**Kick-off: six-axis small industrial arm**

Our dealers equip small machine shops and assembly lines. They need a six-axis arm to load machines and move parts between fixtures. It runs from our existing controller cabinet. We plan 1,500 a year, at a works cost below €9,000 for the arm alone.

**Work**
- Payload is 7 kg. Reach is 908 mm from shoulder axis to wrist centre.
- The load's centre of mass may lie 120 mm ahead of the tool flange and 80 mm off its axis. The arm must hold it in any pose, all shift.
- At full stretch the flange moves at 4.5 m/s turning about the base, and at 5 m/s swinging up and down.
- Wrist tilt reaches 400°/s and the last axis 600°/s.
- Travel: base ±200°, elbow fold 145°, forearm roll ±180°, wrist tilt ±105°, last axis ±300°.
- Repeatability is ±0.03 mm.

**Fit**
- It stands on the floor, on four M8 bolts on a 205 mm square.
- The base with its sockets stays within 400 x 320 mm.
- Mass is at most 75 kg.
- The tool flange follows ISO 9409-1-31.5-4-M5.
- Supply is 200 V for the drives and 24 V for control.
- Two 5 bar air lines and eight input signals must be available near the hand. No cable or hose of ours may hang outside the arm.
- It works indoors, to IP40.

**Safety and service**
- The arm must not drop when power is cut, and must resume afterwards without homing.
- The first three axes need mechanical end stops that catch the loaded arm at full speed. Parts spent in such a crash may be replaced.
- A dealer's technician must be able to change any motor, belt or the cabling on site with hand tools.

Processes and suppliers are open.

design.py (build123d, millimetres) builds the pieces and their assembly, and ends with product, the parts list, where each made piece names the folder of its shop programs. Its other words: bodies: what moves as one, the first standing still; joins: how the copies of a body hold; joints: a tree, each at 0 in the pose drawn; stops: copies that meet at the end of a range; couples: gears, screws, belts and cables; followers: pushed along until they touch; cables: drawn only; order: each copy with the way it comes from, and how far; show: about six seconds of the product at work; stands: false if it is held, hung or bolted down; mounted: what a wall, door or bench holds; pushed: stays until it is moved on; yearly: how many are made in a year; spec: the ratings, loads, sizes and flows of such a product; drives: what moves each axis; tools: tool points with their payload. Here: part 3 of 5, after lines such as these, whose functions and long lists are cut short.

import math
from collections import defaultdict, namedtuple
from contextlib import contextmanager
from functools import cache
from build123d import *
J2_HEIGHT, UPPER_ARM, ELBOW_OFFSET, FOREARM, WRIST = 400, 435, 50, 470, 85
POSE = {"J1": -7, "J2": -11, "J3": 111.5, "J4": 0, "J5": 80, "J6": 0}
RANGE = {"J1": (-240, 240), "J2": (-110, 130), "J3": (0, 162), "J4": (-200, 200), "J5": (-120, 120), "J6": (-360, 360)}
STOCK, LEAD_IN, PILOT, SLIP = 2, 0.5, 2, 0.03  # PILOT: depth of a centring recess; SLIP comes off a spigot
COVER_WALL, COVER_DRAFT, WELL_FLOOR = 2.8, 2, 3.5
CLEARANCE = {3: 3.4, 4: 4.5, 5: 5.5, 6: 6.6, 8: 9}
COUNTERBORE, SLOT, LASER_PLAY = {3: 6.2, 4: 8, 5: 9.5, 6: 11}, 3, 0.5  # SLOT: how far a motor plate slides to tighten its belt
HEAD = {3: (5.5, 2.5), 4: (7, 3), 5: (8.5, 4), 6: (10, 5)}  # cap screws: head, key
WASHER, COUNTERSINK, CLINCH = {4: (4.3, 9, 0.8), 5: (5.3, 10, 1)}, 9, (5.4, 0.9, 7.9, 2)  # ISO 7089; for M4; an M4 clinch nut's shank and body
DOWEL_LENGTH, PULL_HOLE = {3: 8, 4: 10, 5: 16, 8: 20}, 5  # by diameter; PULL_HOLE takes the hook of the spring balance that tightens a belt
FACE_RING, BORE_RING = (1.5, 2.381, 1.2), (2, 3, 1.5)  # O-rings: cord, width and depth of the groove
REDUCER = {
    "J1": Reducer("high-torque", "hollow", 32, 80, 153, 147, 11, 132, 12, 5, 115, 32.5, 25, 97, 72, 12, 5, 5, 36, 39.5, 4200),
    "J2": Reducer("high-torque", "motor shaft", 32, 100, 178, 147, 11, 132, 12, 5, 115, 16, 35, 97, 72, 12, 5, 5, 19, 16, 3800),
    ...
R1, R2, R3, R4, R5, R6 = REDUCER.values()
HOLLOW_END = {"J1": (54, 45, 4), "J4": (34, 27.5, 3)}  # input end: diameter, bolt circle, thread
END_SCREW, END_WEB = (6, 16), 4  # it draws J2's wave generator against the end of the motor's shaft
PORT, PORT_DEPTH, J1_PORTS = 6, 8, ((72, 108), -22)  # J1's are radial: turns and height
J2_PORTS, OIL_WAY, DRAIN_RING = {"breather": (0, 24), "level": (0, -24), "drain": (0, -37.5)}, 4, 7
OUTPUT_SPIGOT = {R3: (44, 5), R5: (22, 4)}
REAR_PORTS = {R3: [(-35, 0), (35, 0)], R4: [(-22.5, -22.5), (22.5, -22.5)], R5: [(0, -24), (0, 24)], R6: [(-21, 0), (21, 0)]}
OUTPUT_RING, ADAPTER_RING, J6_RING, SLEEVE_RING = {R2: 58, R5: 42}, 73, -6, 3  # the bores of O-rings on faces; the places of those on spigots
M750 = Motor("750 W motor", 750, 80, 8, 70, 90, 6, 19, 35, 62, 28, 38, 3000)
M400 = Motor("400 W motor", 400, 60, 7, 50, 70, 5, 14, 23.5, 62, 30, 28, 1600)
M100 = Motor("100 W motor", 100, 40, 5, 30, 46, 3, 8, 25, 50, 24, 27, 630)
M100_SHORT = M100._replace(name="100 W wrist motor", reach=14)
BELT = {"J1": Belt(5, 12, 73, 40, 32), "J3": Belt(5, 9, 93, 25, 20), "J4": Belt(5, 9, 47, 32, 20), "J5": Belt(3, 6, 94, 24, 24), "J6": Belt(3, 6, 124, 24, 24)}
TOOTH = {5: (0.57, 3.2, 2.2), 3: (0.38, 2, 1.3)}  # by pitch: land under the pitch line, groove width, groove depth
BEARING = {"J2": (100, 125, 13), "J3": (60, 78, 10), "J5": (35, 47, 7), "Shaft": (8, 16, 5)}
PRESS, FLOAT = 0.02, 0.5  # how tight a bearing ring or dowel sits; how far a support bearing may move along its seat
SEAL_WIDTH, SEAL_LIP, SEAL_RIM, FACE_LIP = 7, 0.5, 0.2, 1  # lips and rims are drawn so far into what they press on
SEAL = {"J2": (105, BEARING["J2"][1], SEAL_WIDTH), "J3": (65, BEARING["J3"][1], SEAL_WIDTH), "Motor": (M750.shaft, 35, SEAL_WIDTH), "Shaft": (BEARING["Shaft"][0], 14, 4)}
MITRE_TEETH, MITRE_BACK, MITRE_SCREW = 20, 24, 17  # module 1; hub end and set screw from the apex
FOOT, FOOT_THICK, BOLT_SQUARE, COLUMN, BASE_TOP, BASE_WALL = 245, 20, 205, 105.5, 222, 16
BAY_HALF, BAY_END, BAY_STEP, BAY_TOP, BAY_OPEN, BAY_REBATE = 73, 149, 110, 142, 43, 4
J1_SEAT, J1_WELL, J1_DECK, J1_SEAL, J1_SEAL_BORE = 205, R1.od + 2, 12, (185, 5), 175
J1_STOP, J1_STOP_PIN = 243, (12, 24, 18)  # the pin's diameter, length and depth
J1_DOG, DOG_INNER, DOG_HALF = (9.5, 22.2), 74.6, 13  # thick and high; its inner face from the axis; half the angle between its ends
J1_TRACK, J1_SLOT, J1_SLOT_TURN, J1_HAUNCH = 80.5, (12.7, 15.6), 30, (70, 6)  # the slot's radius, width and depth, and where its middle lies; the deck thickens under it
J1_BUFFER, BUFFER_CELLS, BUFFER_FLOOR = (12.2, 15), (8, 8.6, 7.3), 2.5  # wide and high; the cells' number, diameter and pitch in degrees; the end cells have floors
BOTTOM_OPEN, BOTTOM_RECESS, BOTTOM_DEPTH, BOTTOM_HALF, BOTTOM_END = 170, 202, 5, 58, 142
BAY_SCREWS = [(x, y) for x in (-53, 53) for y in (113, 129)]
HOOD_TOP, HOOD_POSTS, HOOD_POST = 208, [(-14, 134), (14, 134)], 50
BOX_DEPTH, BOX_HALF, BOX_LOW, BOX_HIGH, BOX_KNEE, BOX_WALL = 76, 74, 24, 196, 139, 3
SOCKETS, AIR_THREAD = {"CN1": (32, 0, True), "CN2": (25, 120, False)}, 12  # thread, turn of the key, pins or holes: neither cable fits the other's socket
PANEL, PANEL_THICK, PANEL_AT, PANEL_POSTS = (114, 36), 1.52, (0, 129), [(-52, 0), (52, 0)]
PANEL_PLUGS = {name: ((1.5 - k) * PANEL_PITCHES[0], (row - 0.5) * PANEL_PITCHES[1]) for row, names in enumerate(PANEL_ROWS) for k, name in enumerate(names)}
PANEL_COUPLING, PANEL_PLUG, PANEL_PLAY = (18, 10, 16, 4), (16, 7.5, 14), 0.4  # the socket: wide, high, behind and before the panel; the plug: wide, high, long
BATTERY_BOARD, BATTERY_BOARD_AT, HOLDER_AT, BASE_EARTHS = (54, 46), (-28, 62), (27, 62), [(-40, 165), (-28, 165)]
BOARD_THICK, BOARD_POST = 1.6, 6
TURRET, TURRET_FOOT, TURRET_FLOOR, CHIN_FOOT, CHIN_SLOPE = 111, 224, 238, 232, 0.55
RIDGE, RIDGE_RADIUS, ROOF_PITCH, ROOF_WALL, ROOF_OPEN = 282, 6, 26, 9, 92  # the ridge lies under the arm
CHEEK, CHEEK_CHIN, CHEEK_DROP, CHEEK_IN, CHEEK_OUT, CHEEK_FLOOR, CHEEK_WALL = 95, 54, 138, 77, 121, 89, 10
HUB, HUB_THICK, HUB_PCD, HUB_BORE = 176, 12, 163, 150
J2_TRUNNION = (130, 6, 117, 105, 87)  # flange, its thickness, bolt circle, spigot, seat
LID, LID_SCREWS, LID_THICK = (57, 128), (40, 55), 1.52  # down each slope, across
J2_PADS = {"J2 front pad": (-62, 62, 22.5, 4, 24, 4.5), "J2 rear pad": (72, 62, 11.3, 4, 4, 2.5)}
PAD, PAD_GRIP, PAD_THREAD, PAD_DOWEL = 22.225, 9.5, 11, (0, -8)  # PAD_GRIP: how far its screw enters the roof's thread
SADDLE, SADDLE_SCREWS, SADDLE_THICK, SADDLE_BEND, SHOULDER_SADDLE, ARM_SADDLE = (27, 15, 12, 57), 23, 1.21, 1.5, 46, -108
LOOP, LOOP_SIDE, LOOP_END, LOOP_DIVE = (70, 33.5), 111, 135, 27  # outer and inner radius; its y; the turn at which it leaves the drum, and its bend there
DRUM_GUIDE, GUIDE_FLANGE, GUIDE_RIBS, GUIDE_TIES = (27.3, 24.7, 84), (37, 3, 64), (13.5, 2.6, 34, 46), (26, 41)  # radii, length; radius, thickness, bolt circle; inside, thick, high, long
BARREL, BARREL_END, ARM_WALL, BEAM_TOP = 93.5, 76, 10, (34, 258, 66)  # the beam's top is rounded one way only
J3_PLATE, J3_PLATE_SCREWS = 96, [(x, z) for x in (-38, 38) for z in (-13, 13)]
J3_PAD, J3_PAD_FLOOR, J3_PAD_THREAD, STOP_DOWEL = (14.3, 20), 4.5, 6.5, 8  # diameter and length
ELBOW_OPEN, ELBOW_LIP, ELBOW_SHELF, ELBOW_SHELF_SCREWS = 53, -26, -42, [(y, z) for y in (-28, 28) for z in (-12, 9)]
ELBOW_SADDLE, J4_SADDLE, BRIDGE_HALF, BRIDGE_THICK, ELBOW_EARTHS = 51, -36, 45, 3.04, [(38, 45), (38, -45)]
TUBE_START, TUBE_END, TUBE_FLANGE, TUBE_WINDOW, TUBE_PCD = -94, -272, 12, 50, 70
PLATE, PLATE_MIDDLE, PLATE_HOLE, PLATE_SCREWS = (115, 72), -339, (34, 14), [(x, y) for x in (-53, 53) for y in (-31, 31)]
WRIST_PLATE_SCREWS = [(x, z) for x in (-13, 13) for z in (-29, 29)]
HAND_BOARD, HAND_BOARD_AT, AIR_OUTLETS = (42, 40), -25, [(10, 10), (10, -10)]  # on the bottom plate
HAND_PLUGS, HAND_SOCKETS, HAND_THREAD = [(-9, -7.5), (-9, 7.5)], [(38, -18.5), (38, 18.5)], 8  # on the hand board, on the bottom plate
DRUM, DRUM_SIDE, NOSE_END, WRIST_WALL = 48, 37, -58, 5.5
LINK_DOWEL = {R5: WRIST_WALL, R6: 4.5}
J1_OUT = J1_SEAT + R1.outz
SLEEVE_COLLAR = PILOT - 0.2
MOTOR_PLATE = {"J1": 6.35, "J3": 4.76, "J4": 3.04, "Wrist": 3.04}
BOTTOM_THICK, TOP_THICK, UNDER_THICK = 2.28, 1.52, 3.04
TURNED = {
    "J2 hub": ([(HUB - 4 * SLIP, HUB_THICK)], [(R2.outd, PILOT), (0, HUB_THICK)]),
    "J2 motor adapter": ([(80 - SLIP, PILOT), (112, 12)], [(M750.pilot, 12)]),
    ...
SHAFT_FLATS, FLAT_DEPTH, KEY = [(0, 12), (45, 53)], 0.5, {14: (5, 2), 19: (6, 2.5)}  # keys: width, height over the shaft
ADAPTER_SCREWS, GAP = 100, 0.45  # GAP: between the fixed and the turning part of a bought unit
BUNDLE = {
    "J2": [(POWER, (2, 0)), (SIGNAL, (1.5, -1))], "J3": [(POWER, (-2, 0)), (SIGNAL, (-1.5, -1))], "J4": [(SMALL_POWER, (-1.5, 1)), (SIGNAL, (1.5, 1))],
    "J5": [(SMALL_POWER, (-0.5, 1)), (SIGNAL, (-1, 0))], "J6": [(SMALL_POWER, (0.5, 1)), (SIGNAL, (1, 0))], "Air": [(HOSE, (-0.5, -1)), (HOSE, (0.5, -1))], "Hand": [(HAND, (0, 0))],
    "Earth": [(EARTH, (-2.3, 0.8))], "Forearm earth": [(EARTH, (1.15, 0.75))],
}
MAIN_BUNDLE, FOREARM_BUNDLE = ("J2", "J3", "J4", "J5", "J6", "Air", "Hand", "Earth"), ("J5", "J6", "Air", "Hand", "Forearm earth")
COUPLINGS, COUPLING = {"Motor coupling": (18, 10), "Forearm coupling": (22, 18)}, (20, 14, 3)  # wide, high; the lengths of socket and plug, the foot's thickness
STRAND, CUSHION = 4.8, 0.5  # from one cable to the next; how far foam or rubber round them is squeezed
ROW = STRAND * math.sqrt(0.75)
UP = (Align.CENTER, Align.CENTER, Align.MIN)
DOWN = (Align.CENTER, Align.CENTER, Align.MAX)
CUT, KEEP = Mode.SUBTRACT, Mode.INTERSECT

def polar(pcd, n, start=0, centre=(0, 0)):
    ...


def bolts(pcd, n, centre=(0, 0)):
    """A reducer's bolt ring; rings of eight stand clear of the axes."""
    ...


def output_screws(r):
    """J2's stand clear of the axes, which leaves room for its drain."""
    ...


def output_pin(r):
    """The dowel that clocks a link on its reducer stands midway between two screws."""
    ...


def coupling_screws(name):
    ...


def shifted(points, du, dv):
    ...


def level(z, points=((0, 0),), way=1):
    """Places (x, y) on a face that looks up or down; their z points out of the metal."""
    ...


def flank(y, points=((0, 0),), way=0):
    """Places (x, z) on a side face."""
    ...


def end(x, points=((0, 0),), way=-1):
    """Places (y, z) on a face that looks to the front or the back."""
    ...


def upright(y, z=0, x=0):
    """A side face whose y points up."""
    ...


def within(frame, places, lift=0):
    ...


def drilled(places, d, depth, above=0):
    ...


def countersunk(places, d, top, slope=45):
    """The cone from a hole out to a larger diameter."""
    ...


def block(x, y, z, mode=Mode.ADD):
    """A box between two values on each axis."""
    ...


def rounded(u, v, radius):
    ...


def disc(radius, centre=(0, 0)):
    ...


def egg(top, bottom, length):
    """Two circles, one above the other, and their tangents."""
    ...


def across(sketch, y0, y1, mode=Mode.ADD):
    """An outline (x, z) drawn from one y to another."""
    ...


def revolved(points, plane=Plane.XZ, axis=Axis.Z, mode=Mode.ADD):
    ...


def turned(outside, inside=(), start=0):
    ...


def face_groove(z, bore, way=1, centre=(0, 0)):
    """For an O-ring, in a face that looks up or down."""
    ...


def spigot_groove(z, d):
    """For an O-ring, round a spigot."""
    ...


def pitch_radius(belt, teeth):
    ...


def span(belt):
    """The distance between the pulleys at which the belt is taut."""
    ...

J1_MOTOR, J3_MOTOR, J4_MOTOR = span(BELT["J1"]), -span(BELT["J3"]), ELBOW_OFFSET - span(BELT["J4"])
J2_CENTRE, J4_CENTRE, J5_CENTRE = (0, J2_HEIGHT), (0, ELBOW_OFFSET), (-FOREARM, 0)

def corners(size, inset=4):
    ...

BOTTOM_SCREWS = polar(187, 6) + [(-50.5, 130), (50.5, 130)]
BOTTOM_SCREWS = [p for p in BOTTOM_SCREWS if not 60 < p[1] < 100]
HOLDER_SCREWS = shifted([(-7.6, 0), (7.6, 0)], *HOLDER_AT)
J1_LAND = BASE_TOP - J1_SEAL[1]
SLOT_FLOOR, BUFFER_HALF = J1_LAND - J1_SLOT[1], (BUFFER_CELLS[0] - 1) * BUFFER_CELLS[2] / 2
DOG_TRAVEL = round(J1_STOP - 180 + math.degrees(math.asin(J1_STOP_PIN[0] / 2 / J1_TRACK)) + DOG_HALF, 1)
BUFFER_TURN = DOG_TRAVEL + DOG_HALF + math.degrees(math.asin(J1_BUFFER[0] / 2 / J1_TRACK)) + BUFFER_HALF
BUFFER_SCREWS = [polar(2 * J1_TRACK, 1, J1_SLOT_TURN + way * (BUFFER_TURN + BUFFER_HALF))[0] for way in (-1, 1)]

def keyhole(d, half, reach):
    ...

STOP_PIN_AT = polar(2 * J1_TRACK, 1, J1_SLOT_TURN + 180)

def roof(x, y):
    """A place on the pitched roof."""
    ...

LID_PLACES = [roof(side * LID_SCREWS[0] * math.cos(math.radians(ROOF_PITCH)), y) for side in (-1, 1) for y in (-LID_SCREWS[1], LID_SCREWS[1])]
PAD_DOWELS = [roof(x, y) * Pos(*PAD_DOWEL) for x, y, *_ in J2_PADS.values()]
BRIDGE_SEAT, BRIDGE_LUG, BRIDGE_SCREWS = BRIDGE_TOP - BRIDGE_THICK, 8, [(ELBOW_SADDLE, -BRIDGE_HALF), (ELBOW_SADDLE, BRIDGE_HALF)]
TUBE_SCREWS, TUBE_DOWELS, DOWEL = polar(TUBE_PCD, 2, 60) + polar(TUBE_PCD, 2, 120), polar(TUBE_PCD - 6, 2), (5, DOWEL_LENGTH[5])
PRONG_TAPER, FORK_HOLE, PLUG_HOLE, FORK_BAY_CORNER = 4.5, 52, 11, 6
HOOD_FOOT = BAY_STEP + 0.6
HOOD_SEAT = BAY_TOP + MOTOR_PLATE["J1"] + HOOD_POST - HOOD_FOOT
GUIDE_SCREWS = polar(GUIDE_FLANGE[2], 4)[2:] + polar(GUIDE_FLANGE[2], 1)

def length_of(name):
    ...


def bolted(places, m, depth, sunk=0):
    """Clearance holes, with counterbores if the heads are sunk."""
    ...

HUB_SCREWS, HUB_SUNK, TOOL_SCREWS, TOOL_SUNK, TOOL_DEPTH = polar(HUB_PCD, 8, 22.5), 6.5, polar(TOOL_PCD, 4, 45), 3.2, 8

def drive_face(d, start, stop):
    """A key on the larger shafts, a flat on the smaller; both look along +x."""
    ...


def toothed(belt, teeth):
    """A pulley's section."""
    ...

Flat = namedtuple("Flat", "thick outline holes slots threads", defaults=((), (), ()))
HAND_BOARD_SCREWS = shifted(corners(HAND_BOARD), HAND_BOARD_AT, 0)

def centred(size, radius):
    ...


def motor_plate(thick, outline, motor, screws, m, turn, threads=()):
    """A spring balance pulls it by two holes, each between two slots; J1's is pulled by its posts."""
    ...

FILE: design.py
@cache
def flats():
    with BuildSketch() as tee:
        add(rounded((1 - BAY_OPEN, BAY_OPEN - 1), (-42, 30), 6))
        add(rounded((-61, 61), (104 - J1_MOTOR, 140 - J1_MOTOR), 4))
    with BuildSketch() as panel:
        add(centred(PANEL, 3))
        with Locations(*PANEL_PLUGS.values()):
            Rectangle(PANEL_COUPLING[0] + PANEL_PLAY, PANEL_COUPLING[1] + PANEL_PLAY, mode=CUT)
    with BuildSketch() as bridge:
        add(rounded((-7, 7), (-20, 20), 3))
        add(rounded((J4_SADDLE, ELBOW_SADDLE), (-9, 9), 1))
        add(rounded((J4_SADDLE - SADDLE[2] / 2, J4_SADDLE + SADDLE[2] / 2), (-SADDLE[3] / 2, SADDLE[3] / 2), 3))
        add(rounded((ELBOW_SADDLE - 6.5, ELBOW_SADDLE + 6.5), (-BRIDGE_HALF - 6, BRIDGE_HALF + 6), 3))
    bridge_threads = [*[(polar(2 * SADDLE_SCREWS, 2, 90, (x, 0)), 4) for x in (ELBOW_SADDLE, J4_SADDLE)], ([(v, u) for u, v in coupling_screws("Forearm coupling")], 3)]
    return {
        "Plug panel": Flat(PANEL_THICK, panel.sketch, [(PANEL_POSTS, CLEARANCE[4])]),
        "Harness bridge": Flat(BRIDGE_THICK, bridge.sketch, [(BRIDGE_SCREWS, CLEARANCE[4])], (), bridge_threads),
        "Bottom plate": Flat(BOTTOM_THICK, keyhole(BOTTOM_RECESS - 1, BOTTOM_HALF - 0.5, BOTTOM_END - 0.5), [(BOTTOM_SCREWS, CLEARANCE[4])]),
        "J1 motor plate": motor_plate(MOTOR_PLATE["J1"], tee.sketch, M750, shifted(BAY_SCREWS, 0, -J1_MOTOR), 5, 90, [(shifted(HOOD_POSTS, 0, -J1_MOTOR), 4)]),
        "J3 motor plate": motor_plate(MOTOR_PLATE["J3"], centred((90, 64), 22), M400, J3_PLATE_SCREWS, 5, 90),
        "J4 motor plate": motor_plate(MOTOR_PLATE["J4"], centred((70, 42), 4), M100, shifted(ELBOW_SHELF_SCREWS, 0, -J4_MOTOR), 4, 90),
        "Wrist motor plate": motor_plate(MOTOR_PLATE["Wrist"], centred((42, 70), 4), M100, WRIST_PLATE_SCREWS, 4, 0),
        "Forearm top plate": Flat(TOP_THICK, centred(PLATE, 2), [(PLATE_SCREWS, CLEARANCE[3]), ([(PLATE_HOLE[0], 0)], PLATE_HOLE[1])]),
        "Forearm bottom plate": Flat(UNDER_THICK, centred(PLATE, 2), [(PLATE_SCREWS, CLEARANCE[3]), (HAND_SOCKETS, HAND_THREAD + LASER_PLAY), (AIR_OUTLETS, AIR_THREAD + LASER_PLAY)], (), [(HAND_BOARD_SCREWS, 3)]),
        "Battery board": Flat(BOARD_THICK, centred(BATTERY_BOARD, 2), [(corners(BATTERY_BOARD), 3.2)]),
        "Hand board": Flat(BOARD_THICK, centred(HAND_BOARD, 2), [(corners(HAND_BOARD), 3.2)]),
    }


def pierced(flat, threads=True):
    with BuildSketch() as sketch:
        add(flat.outline)
        for points, d in [*flat.holes, *flat.threads * threads]:
            with Locations(*points):
                Circle(d / 2, mode=CUT)
        for points, width, turn in flat.slots:
            with Locations(*points):
                SlotCenterToCenter(SLOT, width, turn, mode=CUT)
    return sketch.sketch


def plate(name):
    with BuildPart() as part:
        extrude(pierced(flats()[name]), amount=flats()[name].thick)
    return part.part


@cache
def make_bottom_plate():
    return plate("Bottom plate")


@cache
def make_plug_panel():
    return plate("Plug panel")


@cache
def make_harness_bridge():
    return plate("Harness bridge")


@cache
def make_j1_motor_plate():
    return plate("J1 motor plate")


@cache
def make_j3_motor_plate():
    return plate("J3 motor plate")


@cache
def make_j4_motor_plate():
    return plate("J4 motor plate")


@cache
def make_wrist_motor_plate():
    return plate("Wrist motor plate")


@cache
def make_forearm_top_plate():
    return plate("Forearm top plate")


@cache
def make_forearm_bottom_plate():
    return plate("Forearm bottom plate")


@cache
def make_battery_board():
    return plate("Battery board")


@cache
def make_hand_board():
    return plate("Hand board")


def folded(middle, thick, radius, width):
    """A strip along its middle line (x, z), with bends of that inside radius."""
    with BuildSketch() as section:
        with BuildLine():
            FilletPolyline(*middle, radius=radius + thick / 2)
        trace(line_width=thick)
    across(section.sketch, -width / 2, width / 2)


@cache
def make_shoulder_lid():
    cos, sin = math.cos(math.radians(ROOF_PITCH)), math.sin(math.radians(ROOF_PITCH))
    x, z = LID[0] * cos + LID_THICK / 2 * sin, RIDGE - LID[0] * sin + LID_THICK / 2 * cos
    with BuildPart() as lid:
        folded([(-x, z), (0, RIDGE + LID_THICK / 2 / cos), (x, z)], LID_THICK, RIDGE_RADIUS, LID[1])
        drilled(LID_PLACES, CLEARANCE[4], 1, 2 * LID_THICK)
    return lid.part


@cache
def make_cable_saddle():
    wide, high, strap, long = SADDLE
    half = [(long / 2, SADDLE_THICK / 2), (wide / 2 + SADDLE_THICK / 2, SADDLE_THICK / 2), (wide / 2 + SADDLE_THICK / 2, high + SADDLE_THICK / 2)]
    with BuildPart() as saddle:
        folded(half + [(-x, z) for x, z in half[::-1]], SADDLE_THICK, SADDLE_BEND, strap)
        drilled(level(SADDLE_THICK, polar(2 * SADDLE_SCREWS, 2)), CLINCH[0], SADDLE_THICK)  # for screws, or in the base for clinch nuts
    return saddle.part


# Bought drives. A reducer's flange stands on z = 0 and its output looks along +z; so do a motor's flange and shaft.

THREAD_DEPTH, PULLEY_FLANGE, SET_SCREW, MOTOR_PILOT = 2.4, 1, 4, 2.5  # THREAD_DEPTH: of a unit's tapped holes, in diameters
BRAKE_HOLES = level(-M750.stator - M750.brake, polar(GUIDE_FLANGE[2], 4, LOOP_END), -1)
PULLEYS = {  # belt, teeth, bore, flanges: only the motor's pulley has them, so that a belt slides off the other
    "J1 motor pulley": (BELT["J1"], BELT["J1"].driver, M750.shaft, True), "J4 motor pulley": (BELT["J4"], BELT["J4"].driver, M100.shaft, True),
    "J3 motor pulley": (BELT["J3"], BELT["J3"].driver, M400.shaft, True), "J3 pulley": (BELT["J3"], BELT["J3"].driven, R3.shaft, False),
    "Wrist motor pulley": (BELT["J5"], BELT["J5"].driver, M100.shaft, True), "Wrist pulley": (BELT["J5"], BELT["J5"].driven, R5.shaft, False),
}


def gearing(r):
    """The underside of the output, the radius of the flexible cup, the floor under it, and the input's diameter."""
    neck = {R1: HOLLOW_END["J1"][0], R4: HOLLOW_END["J4"][0], R2: 36, R6: 12}.get(r, r.shaft + 4)
    return r.outz - THREAD_DEPTH * r.om - 2, 0.4 * r.outd, 4 - r.depth, neck


def grease_ports(r):
    """The filler and the outlet."""
    if r is R1:
        turns, z = J1_PORTS
        return [Rot(0, 0, turn) * end(r.body / 2 - 0.3, [(0, z)], 1)[0] for turn in turns]
    return level(-r.depth, REAR_PORTS.get(r, []), -1)

@cache
def make_reducer_housing(r):
    under, cup, floor, neck = gearing(r)
    with BuildPart() as housing:
        outside = [(r.body, 0)] * bool(r.depth) + [(r.od, r.flange), (r.body, r.outz - 3)]
        turned(outside, [(neck + 2 * GAP, floor), (2 * (cup + GAP), under - GAP), (r.outd + 2 * GAP, r.outz - 3)], -r.depth)
        bolted(level(r.flange, bolts(r.pcd, r.n)), r.m, r.flange)
        for port in grease_ports(r):
            foot = (port * Pos(0, 0, 1.5 - PORT_DEPTH)).position
            drilled([port], PORT + 3, 0, 1)
            drilled([port], PORT, PORT_DEPTH)
            drilled([Plane(foot, z_dir=(foot.X, foot.Y, 0)).location], 2.5, math.hypot(foot.X, foot.Y) - cup + 1)
        if r is R2:
            drilled(level(-r.depth, way=-1), TURNED["J2 motor adapter"][0][0][0] + SLIP, PILOT)
            drilled(level(-r.depth, polar(ADAPTER_SCREWS, 4), -1), 5, THREAD_DEPTH * 5)
            face_groove(PILOT - r.depth, ADAPTER_RING, -1)
        if r is R6:
            spigot_groove(J6_RING, r.body)
    return housing.part


@cache
def make_reducer_output(r):
    under, cup, floor, neck = gearing(r)
    centre = {"hollow": r.shaft, "motor shaft": COUNTERBORE[END_SCREW[0]], "input shaft": 0}[r.kind]
    outside = [(2 * cup, under), (r.outd - SLIP, r.outz)]
    if r in OUTPUT_SPIGOT:
        outside.append((OUTPUT_SPIGOT[r][0] - SLIP, r.outz + OUTPUT_SPIGOT[r][1]))
    with BuildPart() as output:
        turned(outside, [(2 * cup - 3, under), (centre, outside[-1][1])], floor + GAP)
        drilled(level(r.outz, output_screws(r)), r.om, THREAD_DEPTH * r.om)
        drilled(level(r.outz, output_pin(r)), r.pin + (PRESS if r in LINK_DOWEL else -PRESS), DOWEL_LENGTH[r.pin] / 2)
        if r in OUTPUT_RING:
            face_groove(r.outz, OUTPUT_RING[r])
        if r is R2:
            drilled(level(r.outz, J2_PORTS.values()), OIL_WAY, r.outz - under + 1)
            face_groove(r.outz, DRAIN_RING, centre=J2_PORTS["drain"])
    return output.part


J2_MOTOR_FACE = PILOT - R2.depth - length_of("J2 motor adapter")
J2_SHAFT_END = J2_MOTOR_FACE + M750.reach


@cache
def make_reducer_input(r):
    under, cup, floor, neck = gearing(r)
    cam = [(neck, floor + GAP), (2 * (cup - 1.5 - GAP), floor + 0.25 * cup + 3), (neck, under - GAP)]
    with BuildPart() as shaft:
        if r.kind == "hollow":
            turned([(neck - SLIP, -r.depth - 1), *cam], [(r.shaft, under - GAP)], -r.end)
            _, pcd, m = HOLLOW_END["J1" if r is R1 else "J4"]
            drilled(level(-r.end, polar(pcd, 6), -1), m, THREAD_DEPTH * m)
        elif r.kind == "motor shaft":
            m = END_SCREW[0]
            turned(cam, [(r.shaft + 0.02, J2_SHAFT_END), (CLEARANCE[m], J2_SHAFT_END + END_WEB), (COUNTERBORE[m], under - GAP)], PILOT - r.end)
            keyway(r.shaft, -r.end, J2_SHAFT_END + 0.5)
        else:
            collar = NOSE_END + MITRE_BACK if r is R6 else -2
            turned([(r.shaft, collar), *cam], start=-r.end)
            drive_face(r.shaft, -r.end, collar - 1)
    return shaft.part


def keyway(d, start, stop):
    if d in KEY:
        block((0, d / 2 + KEY[d][1] + 0.3), (-KEY[d][0] / 2 - 0.02, KEY[d][0] / 2 + 0.02), (start, stop), CUT)


def motor_body(m):
    """A square with its corners cut back for the screws."""
    corner = m.pcd / 2 - HEAD[m.m][0] / 2 - 0.6
    with BuildSketch() as sketch:
        Rectangle(m.frame, m.frame)
        Rectangle(2 * corner, 2 * corner, 45, mode=KEEP)
        fillet(sketch.vertices(), 2)
    return sketch.sketch


def sockets(m):
    """The mouths (x, z) of a motor's power and brake socket, and of its encoder socket."""
    return (m.frame / 2 + 1.8, -m.stator - m.brake / 2), (m.frame / 8 + 16, -m.stator - m.brake - 6)


def socket(mouth, width):
    x, z = mouth
    block((x - 6, x), (-width / 2, width / 2), (z - 5, z + 5))
    block((x - 1.5, x), (1 - width / 2, width / 2 - 1), (z - 4, z + 4), CUT)


@cache
def make_motor_stator(m):
    with BuildPart() as stator:
        extrude(centred((m.frame, m.frame), m.frame / 10), amount=-m.flange)
        extrude(motor_body(m), amount=-m.stator)
        turned([(m.pilot - SLIP, MOTOR_PILOT)], start=-1)
        bolted(level(0, polar(m.pcd, 4, 45)), m.m, m.flange)
        drilled(level(3), m.shaft + 2 * GAP, m.stator + 3)
        drilled(level(-m.flange - 4), m.frame / 2 + 2 * GAP, m.stator - m.flange - 8)
        if m is M750:
            drilled(level(MOTOR_PILOT), *SEAL["Motor"][1:])
    return stator.part


@cache
def make_motor_rotor(m):
    back = m.stator + m.brake + m.encoder / 2
    with BuildPart() as rotor:
        turned([(m.shaft, 4 + GAP - m.stator), (m.frame / 2, -m.flange - 4 - GAP), (m.shaft, m.reach)], start=-back)
        drive_face(m.shaft, 5, m.reach)
        if m is M750:
            drilled(level(m.reach), END_SCREW[0], THREAD_DEPTH * END_SCREW[0])
    return rotor.part


@cache
def make_motor_brake(m):
    with BuildPart() as brake:
        extrude(Plane.XY.offset(-m.stator) * motor_body(m), amount=-m.brake)
        socket(sockets(m)[0], 14)
        drilled(level(-m.stator), m.shaft + 2 * GAP, m.brake)
        if m is M750:
            drilled(BRAKE_HOLES, 4, THREAD_DEPTH * 4)
    return brake.part


@cache
def make_motor_encoder(m):
    front = -m.stator - m.brake
    with BuildPart() as encoder:
        turned([(m.frame / 4 + 26, front)], start=front - m.encoder)
        socket(sockets(m)[1], 12)
        drilled(level(front), m.shaft + 2 * GAP, m.encoder / 2 + GAP)
    return encoder.part


def screw_tip(d):
    """How far from the axis a set screw meets the key or the flat."""
    return d / 2 + (KEY[d][1] if d in KEY else -FLAT_DEPTH)


@cache
def make_pulley(belt, teeth, bore, flanged):
    radius, half = pitch_radius(belt, teeth) - TOOTH[belt.pitch][0], belt.width / 2 + 0.3 + PULLEY_FLANGE * (not flanged)
    with BuildPart() as pulley:
        extrude(Plane.XY.offset(-half) * toothed(belt, teeth), amount=2 * half)
        for way in (-1, 1) * flanged:
            extrude(Plane.XY.offset(way * half) * disc(radius + belt.pitch / 2), amount=way * PULLEY_FLANGE)
        Hole(bore / 2 + 0.01)
        keyway(bore, -belt.width, belt.width)
        drilled(end(radius, way=1), 3, radius)
    return pulley.part


def belt_run(belt):
    """The pitch radii of the driven and the driving pulley, the slant of the straight runs, and their length."""
    big, small = pitch_radius(belt, belt.driven), pitch_radius(belt, belt.driver)
    slant = math.asin((big - small) / span(belt))
    return big, small, slant, span(belt) * math.cos(slant)


def on_belt(belt, s, h):
    """The point s along the belt and h outside its pitch line."""
    big, small, slant, run = belt_run(belt)
    if s > belt.teeth * belt.pitch - big * (math.pi + 2 * slant):
        turn = math.pi / 2 - slant + (belt.teeth * belt.pitch - s) / big
        return (big + h) * math.cos(turn), (big + h) * math.sin(turn)
    if s < run:
        return (big + h) * math.sin(slant) + s * math.cos(slant), (big + h) * math.cos(slant) - s * math.sin(slant)
    back = s - run - small * (math.pi - 2 * slant)
    if back > 0:
        x, y = on_belt(belt, run - back, h)
        return x, -y
    turn = math.pi / 2 - slant - (s - run) / small
    return span(belt) + (small + h) * math.cos(turn), (small + h) * math.sin(turn)


@cache
def make_belt(belt):
    land, width, depth = TOOTH[belt.pitch]
    half = [(0.2 * width, 0.9 * depth), (0.42 * width, 0.55 * depth), (0.46 * width, 0)]
    tooth = [(-u, h) for u, h in half[::-1]] + half
    big, small, _, run = belt_run(belt)
    back = belt.pitch / 4
    with BuildPart() as part:
        with BuildSketch():
            a, b = on_belt(belt, 0, back), on_belt(belt, run, back)
            with BuildLine():
                Line(a, b)
                ThreePointArc(b, (span(belt) + small + back, 0), (b[0], -b[1]))
                Line((b[0], -b[1]), (a[0], -a[1]))
                ThreePointArc((a[0], -a[1]), (-big - back, 0), a)
            make_face()
            Polygon(*[on_belt(belt, (k + 0.5) * belt.pitch + u, -land - h) for k in range(belt.teeth) for u, h in tooth][::-1], align=None, mode=CUT)
        extrude(amount=belt.width / 2, both=True)
    return part.part


@cache
def make_mitre_gear():
    """Module 1, with its apex at the origin and a tooth toward +x."""
    pitch, cone, bore = MITRE_TEETH / 2, MITRE_TEETH / 2 * math.sqrt(2), BEARING["Shaft"][0]

    def involute(r):
        angle = math.acos(min(cone * math.cos(math.radians(20)) / r, 1))
        return math.tan(angle) - angle

    def on_cone(h, scale=1):
        return scale * (pitch + h / math.sqrt(2)), scale * (pitch - h / math.sqrt(2))

    flank_points = [(((math.pi / 2 - 0.1) / 2 / cone + involute(cone) - involute(cone + h)) * math.sqrt(2), on_cone(h)) for h in (-1.25, -0.6, 0, 0.55, 1.2)]
    tooth = [(-a, r / z) for a, (r, z) in flank_points] + [(a, r / z) for a, (r, z) in flank_points[::-1]]
    star = [(t * math.cos(a + k * 2 * math.pi / MITRE_TEETH), t * math.sin(a + k * 2 * math.pi / MITRE_TEETH)) for k in range(MITRE_TEETH) for a, t in tooth]
    heel, toe = on_cone(-2.6), on_cone(-2, 0.7)
    with BuildPart() as gear:
        for z in (5, 26):
            with BuildSketch(Plane.XY.offset(z)):
                Polygon(*[(z * x, z * y) for x, y in star], align=None)
        loft(ruled=True)
        hub = [(bore, heel[1]), (bore, MITRE_BACK - 0.5), (5.2, MITRE_BACK - 0.5), (5.2, MITRE_BACK), (bore / 2 + 0.01, MITRE_BACK), (bore / 2 + 0.01, toe[1])]
        revolved([toe, on_cone(1, 0.7), on_cone(1), heel, *hub], mode=KEEP)
        drilled(end(bore, [(0, MITRE_SCREW)], 1), 3, bore)
    return gear.part


@cache
def make_bearing_ring(sizes, outer):
    bore, outside, width = sizes
    split = 10.6 if bore == 8 else bore + (outside - bore) / 3
    with BuildPart() as ring:
        low, high, edge = (split / 2 + 0.05, outside / 2, 0.3) if outer else (bore / 2, split / 2, 0.3)
        if outer:
            revolved([(low, 0), (high - edge, 0), (high, edge), (high, width - edge), (high - edge, width), (low, width)])
        else:
            revolved([(low + edge, 0), (high, 0), (high, width), (low + edge, width), (low, width - edge), (low, edge)])
        if sizes != BEARING["Shaft"]:  # the row of balls, drawn as one with the inner ring
            with Locations((0, 0, width / 2)):
                Torus((bore + outside) / 4, (outside - bore) / 7 + 0.05 * outer, mode=CUT if outer else Mode.ADD)
    return ring.part


@cache
def make_shaft_seal(sizes):
    """Its closed side lies on z = 0."""
    track, bore, width = sizes
    r = track / 2 - SEAL_LIP
    room = bore / 2 + SEAL_RIM - r
    section = [(0.93, 0), (1, 0.1), (1, 0.9), (0.93, 1), (0.75, 1), (0.75, 0.28), (0.3, 0.28), (0.35, 0.9), (0.2, 0.95), (0, 0.72), (0.16, 0.28), (0.16, 0)]
    with BuildPart() as seal:
        revolved([(r + a * room, b * width) for a, b in section])
    return seal.part


@cache
def make_face_seal():
    inner, outer, top = J1_SEAL_BORE / 2, J1_SEAL[0] / 2 + SEAL_RIM, J1_SEAL[1] + TURRET_FOOT - BASE_TOP + FACE_LIP
    with BuildPart() as seal:
        revolved([(inner, 0), (outer, 0), (outer, 3.5), (inner + 2, 3.5), (outer - 0.5, top), (outer - 1.7, top), (inner, 3.5)])
    return seal.part


@cache
def make_o_ring(bore, cord):
    with BuildPart() as ring:
        Torus((bore + cord) / 2, cord / 2)
    return ring.part


# Bought fittings

NIPPLE_STEM, CELL, CELL_BAY, CELL_PITCH, TRAY, TRAY_FLOOR = 17, (14.3, 50.3), 14.6, 15.2, (48, 58, 13), 1.5  # the bays take IEC R6 cells
POSTS = {"Battery board post": (3, BOARD_POST, 6), "Hand board post": (3, BOARD_POST, 3), "Hood post": (4, HOOD_POST, 6)}  # thread, length, stud
PANEL_THREAD, PANEL_PITCH, PANEL_NUT = 12, {SOCKETS["CN1"][0]: 1.5, SOCKETS["CN2"][0]: 1.5, AIR_THREAD: 1, HAND_THREAD: 0.5}, 4
FLUSH_NIPPLE, TIE = (3, 4.5), (3.6, 1.2)  # head and thread; width and thickness
ELBOW_AXIS, ELBOW_REACH, ELBOW_THREAD, CLIP = 12, 18.5, 9, (24, 14, 16, 6)


def hexagon(flats, start, stop, mode=Mode.ADD):
    with BuildSketch(Plane.XY.offset(start)) as sketch:
        RegularPolygon(flats / 2, 6, major_radius=False)
    extrude(sketch.sketch, amount=stop - start, mode=mode)


@cache
def make_screw(kind, m, length):
    d, key = HEAD[m]
    tip = [(0, -length), (0.38 * m, -length), (m / 2, 0.12 * m - length)]
    head, key, deep = {
        "ISO4762": ([(m / 2, 0), (d / 2, 0), (d / 2, 0.9 * m), (0.45 * d, m)], key, 0.52),
        "ISO7380": ([(m / 2, 0), (0.95 * m, 0), (0.95 * m, 0.08 * m), (0.86 * m, 0.22 * m), (0.66 * m, 0.42 * m), (0.39 * m, 0.55 * m)], key - 0.5, 0.33),
        "ISO10642": ([(m / 2, (m - COUNTERSINK) / 2), (COUNTERSINK / 2, 0)], key - 0.5, 0.38),
        "ISO4026": ([(m / 2, 0)], m / 2, 0.52),
    }[kind]
    top = head[-1][1]
    with BuildPart() as screw:
        revolved([*tip, *head, (0, top)])
        hexagon(key, top - deep * m, top, CUT)
    return screw.part


@cache
def make_washer(m):
    bore, outside, thick = WASHER[m]
    with BuildPart() as washer:
        Cylinder(outside / 2, thick, align=UP)
        Hole(bore / 2)
    return washer.part


@cache
def make_clinch_nut():
    shank, deep, body, high = CLINCH
    with BuildPart() as nut:
        Cylinder(shank / 2, deep, align=DOWN)
        Cylinder(body / 2, high, align=UP)
        Hole(2)
    return nut.part


@cache
def make_dowel(d, length):
    with BuildPart() as dowel:
        turned([(d, length)])
    return dowel.part


@cache
def make_post(m, length, stud):
    with BuildPart() as post:
        hexagon(HEAD[m][0], 0, length)
        turned([(m, 0.5)], start=-stud)
        drilled(level(length), m, min(2 * m, length - 1))
    return post.part


@cache
def make_grease_nipple():
    with BuildPart() as nipple:
        hexagon(7, 0, NIPPLE_STEM)
        head = [(3, 0), (2.45, 1.4), (2.45, 2.8), (3.25, 3.8), (3.25, 4.9), (1.6, 7.5), (0, 7.5)]
        revolved([(0, -5.5), (2.4, -5.5), (3, -4.9), *shifted(head, 0, NIPPLE_STEM)])
        drilled(level(-5.5, way=-1), 2.5, NIPPLE_STEM + 10)
    return nipple.part


@cache
def make_flush_nipple():
    high, long = FLUSH_NIPPLE
    with BuildPart() as nipple:
        hexagon(7, 0, high)
        turned([(PORT, 0.5)], start=-long)
        countersunk(level(high), 2, 6, 30)
        drilled(level(-long, way=-1), 2.5, long)
    return nipple.part


@cache
def make_breather():
    long = FLUSH_NIPPLE[1]
    with BuildPart() as breather:
        hexagon(8, 0, 4)
        turned([(PORT, 0.5)], start=-long)
        turned([(7, 8)], start=3)  # the sintered cap
        drilled(level(-long, way=-1), 3, long + 7)
    return breather.part


@cache
def make_hole_plug():
    r = PLUG_HOLE / 2
    with BuildPart() as plug:
        revolved([(0, 1.5), (r + 1, 1.5), (r + 1.5, 1), (r + 1.5, 0), (r + 0.15, 0), (r + 0.15, -4.5), (r - 0.6, -5.5), (r - 1, -5.5), (r - 1, 0), (0, 0)])
    return plug.part


@cache
def make_panel_socket(d, key, pins):
    """It goes through the wall from inside, so that it comes out with its wires on."""
    bore, floor, rim = d - 6, PANEL_THREAD - 1, PANEL_THREAD + 11
    contacts = level(floor, polar(0.77 * bore, 16) + polar(0.5 * bore, 10) + polar(0.23 * bore, 4))
    with BuildPart() as part:
        turned([(d - 2, 0), (d, PANEL_THREAD), (d - 2, rim)], [(0, floor), (bore, rim)], BOX_WALL - PANEL_THREAD)
        hexagon(d + 4, -PANEL_NUT, 0)
        with Locations(Rot(0, 0, key) * Pos(bore / 2 - 0.25, 0, floor)):
            Box(1.5, 2, rim - floor - 1, align=UP)
        if pins:
            with Locations(*contacts):
                Cylinder(0.8, 6, align=UP)
        else:
            drilled(contacts, 1, 5)
    return part.part


@cache
def make_coupling(name):
    """A socket on its foot, with its plug latched in toward -y; drawn as one."""
    (wide, high), (socket, plug, foot) = COUPLINGS[name], COUPLING
    with BuildPart() as part:
        extrude(centred((wide, socket), 1), amount=high)
        extrude(centred((wide + 15, 8), 3), amount=foot)
        block((0.5 - wide / 2, wide / 2 - 0.5), (-socket / 2 - plug, 0), (0.5, high - 0.5))
        block((-2.5, 2.5), (4 - socket / 2 - plug, 0), (high - 1, high + 2))
        bolted(level(foot, coupling_screws(name)), 3, foot)
    return part.part


@cache
def make_panel_coupling():
    """A socket that snaps into the panel, with its plug latched in toward -z; drawn as one."""
    (wide, high, behind, before), (plug_wide, plug_high, plug_long) = PANEL_COUPLING, PANEL_PLUG
    with BuildPart() as part:
        block((-wide / 2, wide / 2), (-high / 2, high / 2), (-before, behind))
        block((-wide / 2 - 1.5, wide / 2 + 1.5), (-high / 2 - 1.5, high / 2 + 1.5), (0, 1.5))
        block((-plug_wide / 2, plug_wide / 2), (-plug_high / 2, plug_high / 2), (-before - plug_long, 0))
        block((-2.5, 2.5), (0, high / 2), (4 - before - plug_long, 0))
        for side in (-1, 1):  # barbs
            with BuildSketch() as barb:
                Polygon(*[(side * (wide / 2 + u), z) for u, z in ((-1, -PANEL_THICK - 0.05), (0.7, -PANEL_THICK - 0.05), (0, -before), (-1, -before))][::-side], align=None)
            across(barb.sketch, -2.5, 2.5)
    return part.part


@cache
def make_cable_tie():
    """Drawn tight round the loop guide and the harness on it; its tail is cut off."""
    (wide, thick), drum, crown, rise = TIE, 26.7, 28.3, 12
    with BuildPart() as tie:
        extrude(Pos(0, rise) * (egg(crown + thick, drum + thick, rise) - egg(crown, drum, rise)), amount=wide / 2, both=True)
        block((-3.2, 3.2), (-drum - 0.3, -drum - 4.9), (-3.1, 3.1))
    return tie.part


@cache
def make_hand_socket():
    with BuildPart() as part:
        hexagon(HAND_THREAD + 2, 0, 2.5)
        turned([(HAND_THREAD, 0.5)], start=-PANEL_THREAD)
        drilled(level(2.5), 6, 2)
        drilled(level(0.5, polar(3.6, 6)), 0.8, 4)
    return part.part


@cache
def make_blind_grommet():
    radius = PLATE_HOLE[1] / 2
    with BuildPart() as grommet:
        revolved([(0, -0.4), (radius - 1, -0.4), (radius - 1, 0.8), (radius + 0.6, 0.8), (radius + 0.6, 0), (radius + 0.1, 0), (radius + 0.1, -TOP_THICK), (radius + 0.7, -TOP_THICK), (radius - 0.5, -3), (0, -3)])
    return grommet.part


@cache
def make_air_union():
    d = AIR_THREAD
    with BuildPart() as part:
        hexagon(d + 2, 0, 4)
        turned([(d, 4), (d - 2, 10)], start=-PANEL_THREAD)
        drilled(level(10), 3, 10 + PANEL_THREAD)
        drilled(level(10), 6.2, 9)
        drilled(level(-PANEL_THREAD, way=-1), 4.2, 9)
    return part.part


@cache
def make_lock_nut(d):
    with BuildPart() as nut:
        hexagon(d + 4, 0, PANEL_NUT)
        Hole(d / 2)
    return nut.part


@cache
def make_air_elbow():
    with BuildPart() as part:
        hexagon(AIR_THREAD + 2, 0, 4)
        turned([(AIR_THREAD, 4), (10.5, ELBOW_AXIS + 5.25)], start=-ELBOW_THREAD)
        extrude(Plane.YZ * disc(5, (0, ELBOW_AXIS)), amount=ELBOW_REACH)
        drilled(level(-ELBOW_THREAD, way=-1), 4.2, 13)  # takes the hand's tube
        drilled(level(-ELBOW_THREAD, way=-1), 2.5, ELBOW_THREAD + ELBOW_AXIS + 1)
        drilled(end(ELBOW_REACH, [(0, ELBOW_AXIS)], 1), 4.2, ELBOW_REACH)
    return part.part


CELL_PLACES = [Plane((k * CELL_PITCH, -CELL[1] / 2, TRAY_FLOOR + CELL[0] / 2), (1, 0, 0), (0, 1, 0)).location for k in (-1, 0, 1)]


@cache
def make_cell_tray():
    with BuildPart() as tray:
        extrude(centred(TRAY[:2], 1), amount=TRAY[2])
        block((-CELL_PITCH - CELL_BAY / 2, CELL_PITCH + CELL_BAY / 2), (1.5 - TRAY[1] / 2, TRAY[1] / 2 - 1.5), (TRAY_FLOOR, TRAY[2]), CUT)
        bolted(level(TRAY_FLOOR, shifted(HOLDER_SCREWS, -HOLDER_AT[0], -HOLDER_AT[1])), 3, TRAY_FLOOR)
        with Locations(*[(k * CELL_PITCH, y, 0) for k in (-1.5, -0.5, 0.5, 1.5) for y in (-14, 14)]):  # clips
            Box(2.2, 12, 11.6, align=UP)
        drilled(within(Pos(0, 0, (CELL_BAY - CELL[0]) / 2), CELL_PLACES), CELL_BAY, 0, CELL[1])
    return tray.part


@cache
def make_cell_contacts():
    """A springy dome presses on each end of a cell."""
    top = (TRAY[1] - CELL[1]) / 2 - 1.5 + 0.3
    with BuildPart() as dome:
        revolved([(4, 0), (2, top), (0, top), (0, top - 0.3), (1.8, top - 0.3), (3.6, 0)])
    with BuildPart() as contacts:
        with Locations(*[place * Pos(0, 0, CELL[1] / 2) * Rot(turn, 0, 0) * Pos(0, 0, 1.5 - TRAY[1] / 2) for place in CELL_PLACES for turn in (0, 180)]):
            add(dome.part)
    return contacts.part


@cache
def make_cell():
    d, length = CELL
    with BuildPart() as cell:
        revolved([(0, 0), (d / 2 - 0.4, 0), (d / 2, 0.5), (d / 2, length - 1.7), (d / 2 - 0.4, length - 1.2), (2.55, length - 1.2), (2.55, length), (0, length)])
    return cell.part


@cache
def make_cable_clip():
    # one saddle with one screw
    long, wide, high, seat = CLIP
    with BuildPart() as clip:
        Cylinder(3.8, 4, align=UP)
        extrude(Plane.XY.offset(3.2) * centred((long, wide), 2), amount=high - 3.2)
        across(disc(8, (0, high + 4)), -wide, wide, CUT)
        bolted(level(high), 4, high, high - seat)
    return clip.part


def cable_holes(names):
    for name in names:
        for (d, _), (u, v) in BUNDLE[name]:
            with Locations((u * STRAND, v * ROW)):
                Hole(d / 2)


@cache
def make_saddle_cushion(names):
    # foam tape wound between and round the cables, drawn as one block
    wide, high, strap, _ = SADDLE
    with BuildPart() as cushion:
        extrude(centred((wide + 2 * CUSHION, high + 2 * CUSHION), SADDLE_BEND + CUSHION), amount=strap / 2, both=True)
        cable_holes(names)
    return cushion.part


@cache
def make_harness_bush():
    # its slits are left out
    with BuildPart() as bush:
        turned([(TUBE_WINDOW + 2 * CUSHION, TUBE_FLANGE)])
        cable_holes(FOREARM_BUNDLE)
    return bush.part


@cache
def make_ring_terminal():
    with BuildPart() as terminal:
        Cylinder(4, 0.8, align=UP)
        block((-2, 2), (-8, 0), (0, 0.8))
        across(disc(2.2, (0, 2.2)), -7, -14)
        Hole(2.15)
    return terminal.part


# Where each copy sits, on which body, and the order in which they go together

FRAME = {"base": Pos(), "shoulder": Rot(0, 0, POSE["J1"])}
FRAME["upper arm"] = FRAME["shoulder"] * Pos(0, 0, J2_HEIGHT) * Rot(0, -POSE["J2"], 0)
FRAME["elbow"] = FRAME["upper arm"] * Pos(0, 0, UPPER_ARM) * Rot(0, 90 - POSE["J3"], 0)
FRAME["forearm"] = FRAME["elbow"] * Pos(0, 0, ELBOW_OFFSET) * Rot(-POSE["J4"], 0, 0)
FRAME["wrist"] = FRAME["forearm"] * Pos(-FOREARM, 0, 0) * Rot(0, -POSE["J5"], 0)
FRAME["flange"] = FRAME["wrist"] * Rot(-POSE["J6"], 0, 0)
LINKS = list(FRAME)
MOTOR = {"J1": M750, "J2": M750, "J3": M400, "J4": M100, "J5": M100_SHORT, "J6": M100_SHORT}
PLACES, BODIES, JOINS, STEPS, FASTENERS, HINGES, COUPLES, DRIVEN_BY, MOTOR_AT = defaultdict(list), defaultdict(list), [], [[]], {}, [], [], {}, {}
FLIP, O_RINGS = Rot(180, 0, 0), {}


def xyz(vector):
    return [round(v, 4) for v in vector]


def copies(name, body, places=(Pos(),)):
    first = len(PLACES[name]) + 1
    PLACES[name] += [FRAME[body] * place for place in places]
    names = [f"{name}-{first + k}" for k in range(len(places))]
    BODIES[body] += names
    return names


def place_of(copy):
    name, k = copy.rsplit("-", 1)
    return PLACES[name][int(k) - 1]


def put(names, travel=0, way=(0, 0, 1), like=None, path=()):
    """One step. The way that it comes from is given in the piece's own axes, or in those of the place like."""
    def turn(vector):
        place = like or place_of(names[0])
        return xyz((place * Pos(*vector)).position - place.position)

    STEPS[-1].append({"put": names, **({"path": [turn(move) for move in path]} if path else {"from": turn(way), "travel": travel} if travel else {})})
    return names


@contextmanager
def bench(name, travel, like, way=(0, 0, 1), path=()):
    """What is built aside and then goes in as one."""
    STEPS.append([])
    yield
    group = {"group": name, "steps": STEPS.pop()}
    STEPS[-1].append(group)
    put(["@" + name], travel, way, like, path)


def screws(body, places, m, length, kind="ISO4762", travel=0):
    name = {"ISO4762": "Cap screw", "ISO7380": "Button screw", "ISO10642": "Countersunk screw", "ISO4026": "Set screw"}[kind] + f" M{m}x{length}"
    FASTENERS[name] = (kind, m, length)
    return put(copies(name, body, places), travel or length + 12)


def slot_screws(body, places, m, length):
    put(copies(f"Washer M{m}", body, places), 12)
    screws(body, within(Pos(), places, WASHER[m][2]), m, length)


def dowels(body, places, d, holder, grip=0):
    """Pressed in by half their length, or by the grip."""
    name = "Dowel" if d == DOWEL[0] else f"Dowel {d}x{DOWEL_LENGTH[d]}"
    join("press", put(copies(name, body, within(Pos(), places, -(grip or DOWEL_LENGTH[d] / 2))), 20), holder)


def o_ring(body, place, bore, sizes, travel=12):
    """In a face, which lies at the place, or round a spigot."""
    cord, _, depth = sizes
    name = f"O-ring {bore:g}x{cord:g}"
    O_RINGS[name] = (bore, cord)
    put(copies(name, body, [place * Pos(0, 0, -depth / 2 * (sizes is FACE_RING))]), travel)


def join(how, a, b):
    JOINS.extend([copy, b[0], how] for copy in a)


def hinge(name, on, place, moves=None, **more):
    FRAME.setdefault(name if moves is None else moves, FRAME[on])
    axis = (FRAME[on] * place).z_axis
    HINGES.append({"name": name, "type": "hinge", "on": on, "moves": moves or name, "at": xyz(axis.position), "axis": xyz(axis.direction), **more})


def axis(joint, place):
    k = int(joint[1])
    hinge(joint, LINKS[k - 1], place, LINKS[k], range=[limit - POSE[joint] for limit in RANGE[joint]])

def clocked(place, like):
    """The place, turned about its z so that its x lies as the other's does."""
    return Plane(place.position, like.x_axis.direction, place.z_axis.direction).location


def seen(body, other, place):
    """A place on one body, in the other's frame."""
    return FRAME[other].inverse() * FRAME[body] * place


def pulley_places(joint, mesh):
    """The driven and the driving pulley, each with a groove under a tooth of the belt; mesh lies in the belt's middle, on the driven axis."""
    belt = BELT[joint]
    big, small, slant, run = belt_run(belt)
    return mesh * Rot(0, 0, 90 + math.degrees(belt.pitch / 2 / big - slant)), mesh * Pos(span(belt), 0, 0) * Rot(0, 0, 90 - math.degrees(slant + (belt.pitch / 2 - run) % belt.pitch / small))


def set_screw(body, place, shaft):
    screws(body, [place * end(screw_tip(shaft) + SET_SCREW, way=1)[0]], 3, SET_SCREW, "ISO4026", 22)


def reducer(joint, fixed, driven, place, input_place):
    """On the bench: the unit, the O-ring of its output, and the dowel unless the link carries it."""
    r = REDUCER[joint]
    hinge(joint + " input", fixed, place)
    output = clocked(seen(fixed, driven, place), Rot(0, 0, 90 * (joint in ("J4", "J6"))))
    names = copies(joint + " reducer housing", fixed, [place]) + copies(joint + " reducer output", driven, [output]) + copies(joint + " reducer input", joint + " input", [input_place])
    along = (FRAME[fixed] * place).z_axis.direction.dot(Vector(next(h["axis"] for h in HINGES if h["name"] == joint)))
    ratio = r.ratio * round(along) * (1 if joint == "J2" else -1)
    COUPLES.append({"follows": joint + " input", "drive": joint, "ratio": ratio, "between": [names[2], names[1]], "unit": True})
    put(names)
    if r not in LINK_DOWEL:
        dowels(driven, within(output, level(r.outz, output_pin(r))), r.pin, names[1:])
    if r in OUTPUT_RING:
        o_ring(driven, output * Pos(0, 0, r.outz), OUTPUT_RING[r], FACE_RING)
    if r is R2:
        o_ring(driven, output * Pos(*J2_PORTS["drain"], r.outz), DRAIN_RING, FACE_RING)


def greased(joint, body, place):
    filler, outlet = within(place, grease_ports(REDUCER[joint]))
    put(copies("Flush nipple", body, [filler]), 15)
    put(copies("Screw plug", body, [outlet]), 15)


def housing_screws(joint, body, place, length, behind=False):
    r = REDUCER[joint]
    screws(body, within(place, level(0, bolts(r.pcd, r.n), -1) if behind else level(r.flange, bolts(r.pcd, r.n))), r.m, length)


def motor(joint, body, place, rotor_place, travel=0, rotor=None):
    m = MOTOR[joint]
    if not rotor:
        hinge(joint + " rotor", body, place)
    names = [copies(f"{m.name} {part}", body, [place])[0] for part in ("stator", "brake", "encoder")] + copies(m.name + " rotor", rotor or joint + " rotor", [rotor_place])
    DRIVEN_BY[joint], MOTOR_AT[joint] = [names[0], names[-1]], (body, place)
    seal = copies(m.name + " oil seal", body, [place * Pos(0, 0, MOTOR_PILOT - SEAL_WIDTH)]) if m is M750 else []
    put(names + seal, travel, (0, 0, -1))


def motor_screws(joint, length):
    m, (body, place) = MOTOR[joint], MOTOR_AT[joint]
    screws(body, within(place, level(-m.flange, polar(m.pcd, 4, 45), -1)), m.m, length)


def belted_motor(joint, body, place, mesh, pulley, driven, travel=0):
    """A motor with its pulley, and the couple that the belt will make with the driven pulley."""
    wheel = pulley_places(joint, mesh)[1]
    motor(joint, body, place, clocked(place, wheel), travel)
    names = put(copies(pulley, joint + " rotor", [wheel]), 40)
    set_screw(joint + " rotor", wheel, MOTOR[joint].shaft)
    COUPLES.append({"follows": joint + " rotor", "drive": driven[0], "between": [names[0], driven[1]], "belt": joint + " belt-1"})


def wind(joint, body, mesh):
    # an endless belt is hung on the motor's pulley and slid onto the other, and a spring balance draws the motor back in its slots
    STEPS[-1].append({"put": copies(joint + " belt", body, [mesh]), "in_place": "wound"})


def support(joint, housing, body, mouth, seat):
    """A bearing is pressed to its shoulder by its outer ring, and a lip seal after it; the other body's trunnion slides into the inner ring."""
    inside = mouth * FLIP * Pos(0, 0, SEAL_WIDTH)
    rings = put(copies(joint + " bearing outer ring", body, [inside]) + copies(joint + " bearing inner ring", seat, [seen(body, seat, inside)]), 60, (0, 0, -1))
    join("press", rings[:1] + put(copies(joint + " lip seal", body, [mouth * FLIP]), 50, (0, 0, -1)), housing)


def covered(name, body, place, points, m=4, travel=40, seat=WELL_FLOOR, length=10):
    put(copies(name, body, [place]), travel)
    screws(body, within(place, level(seat, points)), m, length)


def board(name, body, place, size):
    put(copies(name + " post", body, within(place, level(0, corners(size)))), 15)
    put(copies(name, body, [place * Pos(0, 0, BOARD_POST)]), 20)
    screws(body, within(place, level(BOARD_POST + BOARD_THICK, corners(size))), 3, 6, "ISO7380")


def cushion(body, place, wide, way, name="Saddle cushion"):
    """Foam round the bundle, which is wide one way and runs the other."""
    names = copies(name, body, [Plane((place * Pos(0, 0, SADDLE[1] / 2)).position, wide, way).location])
    STEPS[-1].append({"put": names, "in_place": "wound"})
    return names


def saddle(body, place, wide, way, path=(), foam="Saddle cushion"):
    join("clamp", cushion(body, place, wide, way, foam), put(copies("Cable saddle", body, [place]), 40, path=path))
    screws(body, within(place, level(SADDLE_THICK, polar(2 * SADDLE_SCREWS, 2))), 4, 6, "ISO7380")


def coupling(name, body, place):
    put(copies(name, body, [place]), 40)
    screws(body, within(place, level(COUPLING[2], coupling_screws(name))), 3, 8, "ISO7380")


def earth_studs(name, length=6):
    body, places = EARTHS[name]
    put(copies("Earth terminal", body, places), 15)
    screws(body, within(Pos(), places, 0.8), 4, length, "ISO7380")


def j3_pad(name, place):
    put(copies(name, "upper arm", [place]), 15)
    screws("upper arm", within(place, level(J3_PAD_FLOOR)), 3, 10, travel=35)


def fit_j1():
    axis("J1", Pos())
    put(copies("Base", "base"))
    seat, plate_top = Pos(0, 0, J1_SEAT), BAY_TOP + MOTOR_PLATE["J1"]
    pulley_foot = J1_SEAT - R1.end + PILOT - length_of("J1 pulley")
    mesh = Pos(0, 0, pulley_foot + TURNED["J1 pulley"][0][0][1] / 2) * Rot(0, 0, 90)
    wheel = clocked(Pos(0, 0, pulley_foot), pulley_places("J1", mesh)[0])
    put(copies("J1 motor plate", "base", [Pos(0, J1_MOTOR, BAY_TOP)]), 110, (0, 1, 0))
    slot_screws("base", level(plate_top, BAY_SCREWS), 5, 16)
    with bench("J1 reducer", 90, FRAME["base"]):
        reducer("J1", "base", "shoulder", seat, clocked(seat, wheel))
        pulley = put(copies("J1 pulley", "J1 input", [wheel]), 20, (0, 0, -1))
        screws("J1 input", within(wheel, level(0, polar(HOLLOW_END["J1"][1], 6), -1)), 4, 20)
    housing_screws("J1", "base", seat, 20)
    greased("J1", "base", seat)
    with bench("J1 motor", 200, FRAME["base"], (0, 0, -1)):
        belted_motor("J1", "base", Pos(0, J1_MOTOR, BAY_TOP) * Rot(0, 0, -90), mesh, "J1 motor pulley", ("J1 input", pulley[0]))
    motor_screws("J1", 14)
    wind("J1", "base", mesh)
    put(copies("Hood post", "base", level(plate_top, HOOD_POSTS)), 12)
    covered("Motor cover", "base", Pos(0, 0, HOOD_FOOT), HOOD_POSTS, travel=110, seat=HOOD_SEAT + WELL_FLOOR)
    join("press", put(copies("J1 face seal", "base", [Pos(0, 0, J1_LAND)]), 30), ["Base-1"])
    hinge("stop dog", "base", Pos(0, 0, J1_LAND), range=[-DOG_TRAVEL, DOG_TRAVEL])
    put(copies("J1 buffer", "base", [Rot(0, 0, J1_SLOT_TURN + way * BUFFER_TURN) * Pos(J1_TRACK, 0, SLOT_FLOOR + J1_BUFFER[1]) * FLIP for way in (-1, 1)]), 30, (0, 0, -1))
    screws("base", level(SLOT_FLOOR + BUFFER_FLOOR, BUFFER_SCREWS), 3, 8, travel=35)
    put(copies("J1 stop dog", "stop dog", [Rot(0, 0, J1_SLOT_TURN - 90) * Pos(0, DOG_INNER, SLOT_FLOOR)]), 30)
    put(copies("J1 cable sleeve", "shoulder", level(J1_OUT + SLEEVE_COLLAR, way=-1)), 100, (0, 0, -1))
    with bench("shoulder", 40, FRAME["shoulder"]):
        shoulder = put(copies("Shoulder", "shoulder"))
        join("press", put(copies("J1 stop pin", "shoulder", level(TURRET_FOOT + J1_STOP_PIN[2], STOP_PIN_AT, -1)), 30), shoulder)
    screws("shoulder", level(TURRET_FLOOR, bolts(R1.opcd, R1.on)), R1.om, 16)
    put(copies("Shoulder lid", "shoulder"), 30)
    for slope in (LID_PLACES[:2], LID_PLACES[2:]):
        screws("shoulder", within(Pos(), slope, LID_THICK), 4, 8, "ISO7380")
    for (name, (x, y, *_, floor)), pin in zip(J2_PADS.items(), PAD_DOWELS):
        dowels("shoulder", [pin], 3, shoulder)
        put(copies(name, "shoulder", [roof(x, y)]), 15)
        screws("shoulder", within(roof(x, y), level(floor)), 5, round(floor + PAD_GRIP), "ISO7380", 45)


GUIDE_AT = Rot(0, 90 - LOOP_END, 0) * upright(M750.stator + M750.brake - J2_MOTOR_FACE - BARREL_END)


def fit_j2():
    axis("J2", flank(-BARREL_END, [J2_CENTRE])[0])
    seat, near, far = upright(-BARREL_END), upright(HUB_THICK - CHEEK_OUT, J2_HEIGHT), upright(J2_TRUNNION[4] + J2_TRUNNION[1], J2_HEIGHT)
    with bench("upper arm", 220, FRAME["upper arm"]):
        support("J2", put(copies("Upper arm", "upper arm")), "upper arm", upright(BARREL_END), "shoulder")
    put(copies("J2 trunnion", "shoulder", [far * FLIP]), 80, (0, 0, -1))
    screws("shoulder", within(far, level(0, polar(J2_TRUNNION[2], 6))), 5, 14, "ISO7380")
    with bench("J2 drive", 270, FRAME["upper arm"] * seat):  # the motor's two leads are plugged on here, and drawn up the arm as it goes in
        reducer("J2", "upper arm", "shoulder", seat, seat)
        adapter, flange = seat * Pos(0, 0, PILOT - R2.depth) * FLIP, seat * Pos(0, 0, J2_MOTOR_FACE)
        o_ring("upper arm", adapter, ADAPTER_RING, FACE_RING)
        put(copies("J2 motor adapter", "upper arm", [adapter]), 20)
        screws("upper arm", within(adapter, level(length_of("J2 motor adapter"), polar(ADAPTER_SCREWS, 4))), 5, 20)
        o_ring("upper arm", flange * FLIP, ADAPTER_RING, FACE_RING)
        motor("J2", "upper arm", flange, flange, 50, "J2 input")
        motor_screws("J2", 16)
        screws("J2 input", within(seat, level(J2_SHAFT_END + END_WEB)), *END_SCREW, travel=50)
        put(copies("J2 loop guide", "upper arm", [GUIDE_AT]), 50)
        screws("upper arm", within(GUIDE_AT, level(GUIDE_FLANGE[1], GUIDE_SCREWS)), 4, 10, travel=100)
    housing_screws("J2", "upper arm", seat, 20)
    put(copies("J2 hub", "shoulder", [near]), 30)
    screws("shoulder", within(near, level(HUB_THICK - HUB_SUNK, HUB_SCREWS)), 6, 16)
    screws("shoulder", within(near, level(HUB_THICK, output_screws(R2))), R2.om, 20)
    breather, *plugs = within(near, level(HUB_THICK, J2_PORTS.values()))
    put(copies("Screw plug", "shoulder", plugs), 15)
    put(copies("Breather", "shoulder", [breather]), 15)
    put(copies("Grease nipple", "shoulder", [near * Pos(0, 0, HUB_THICK)]), 20)
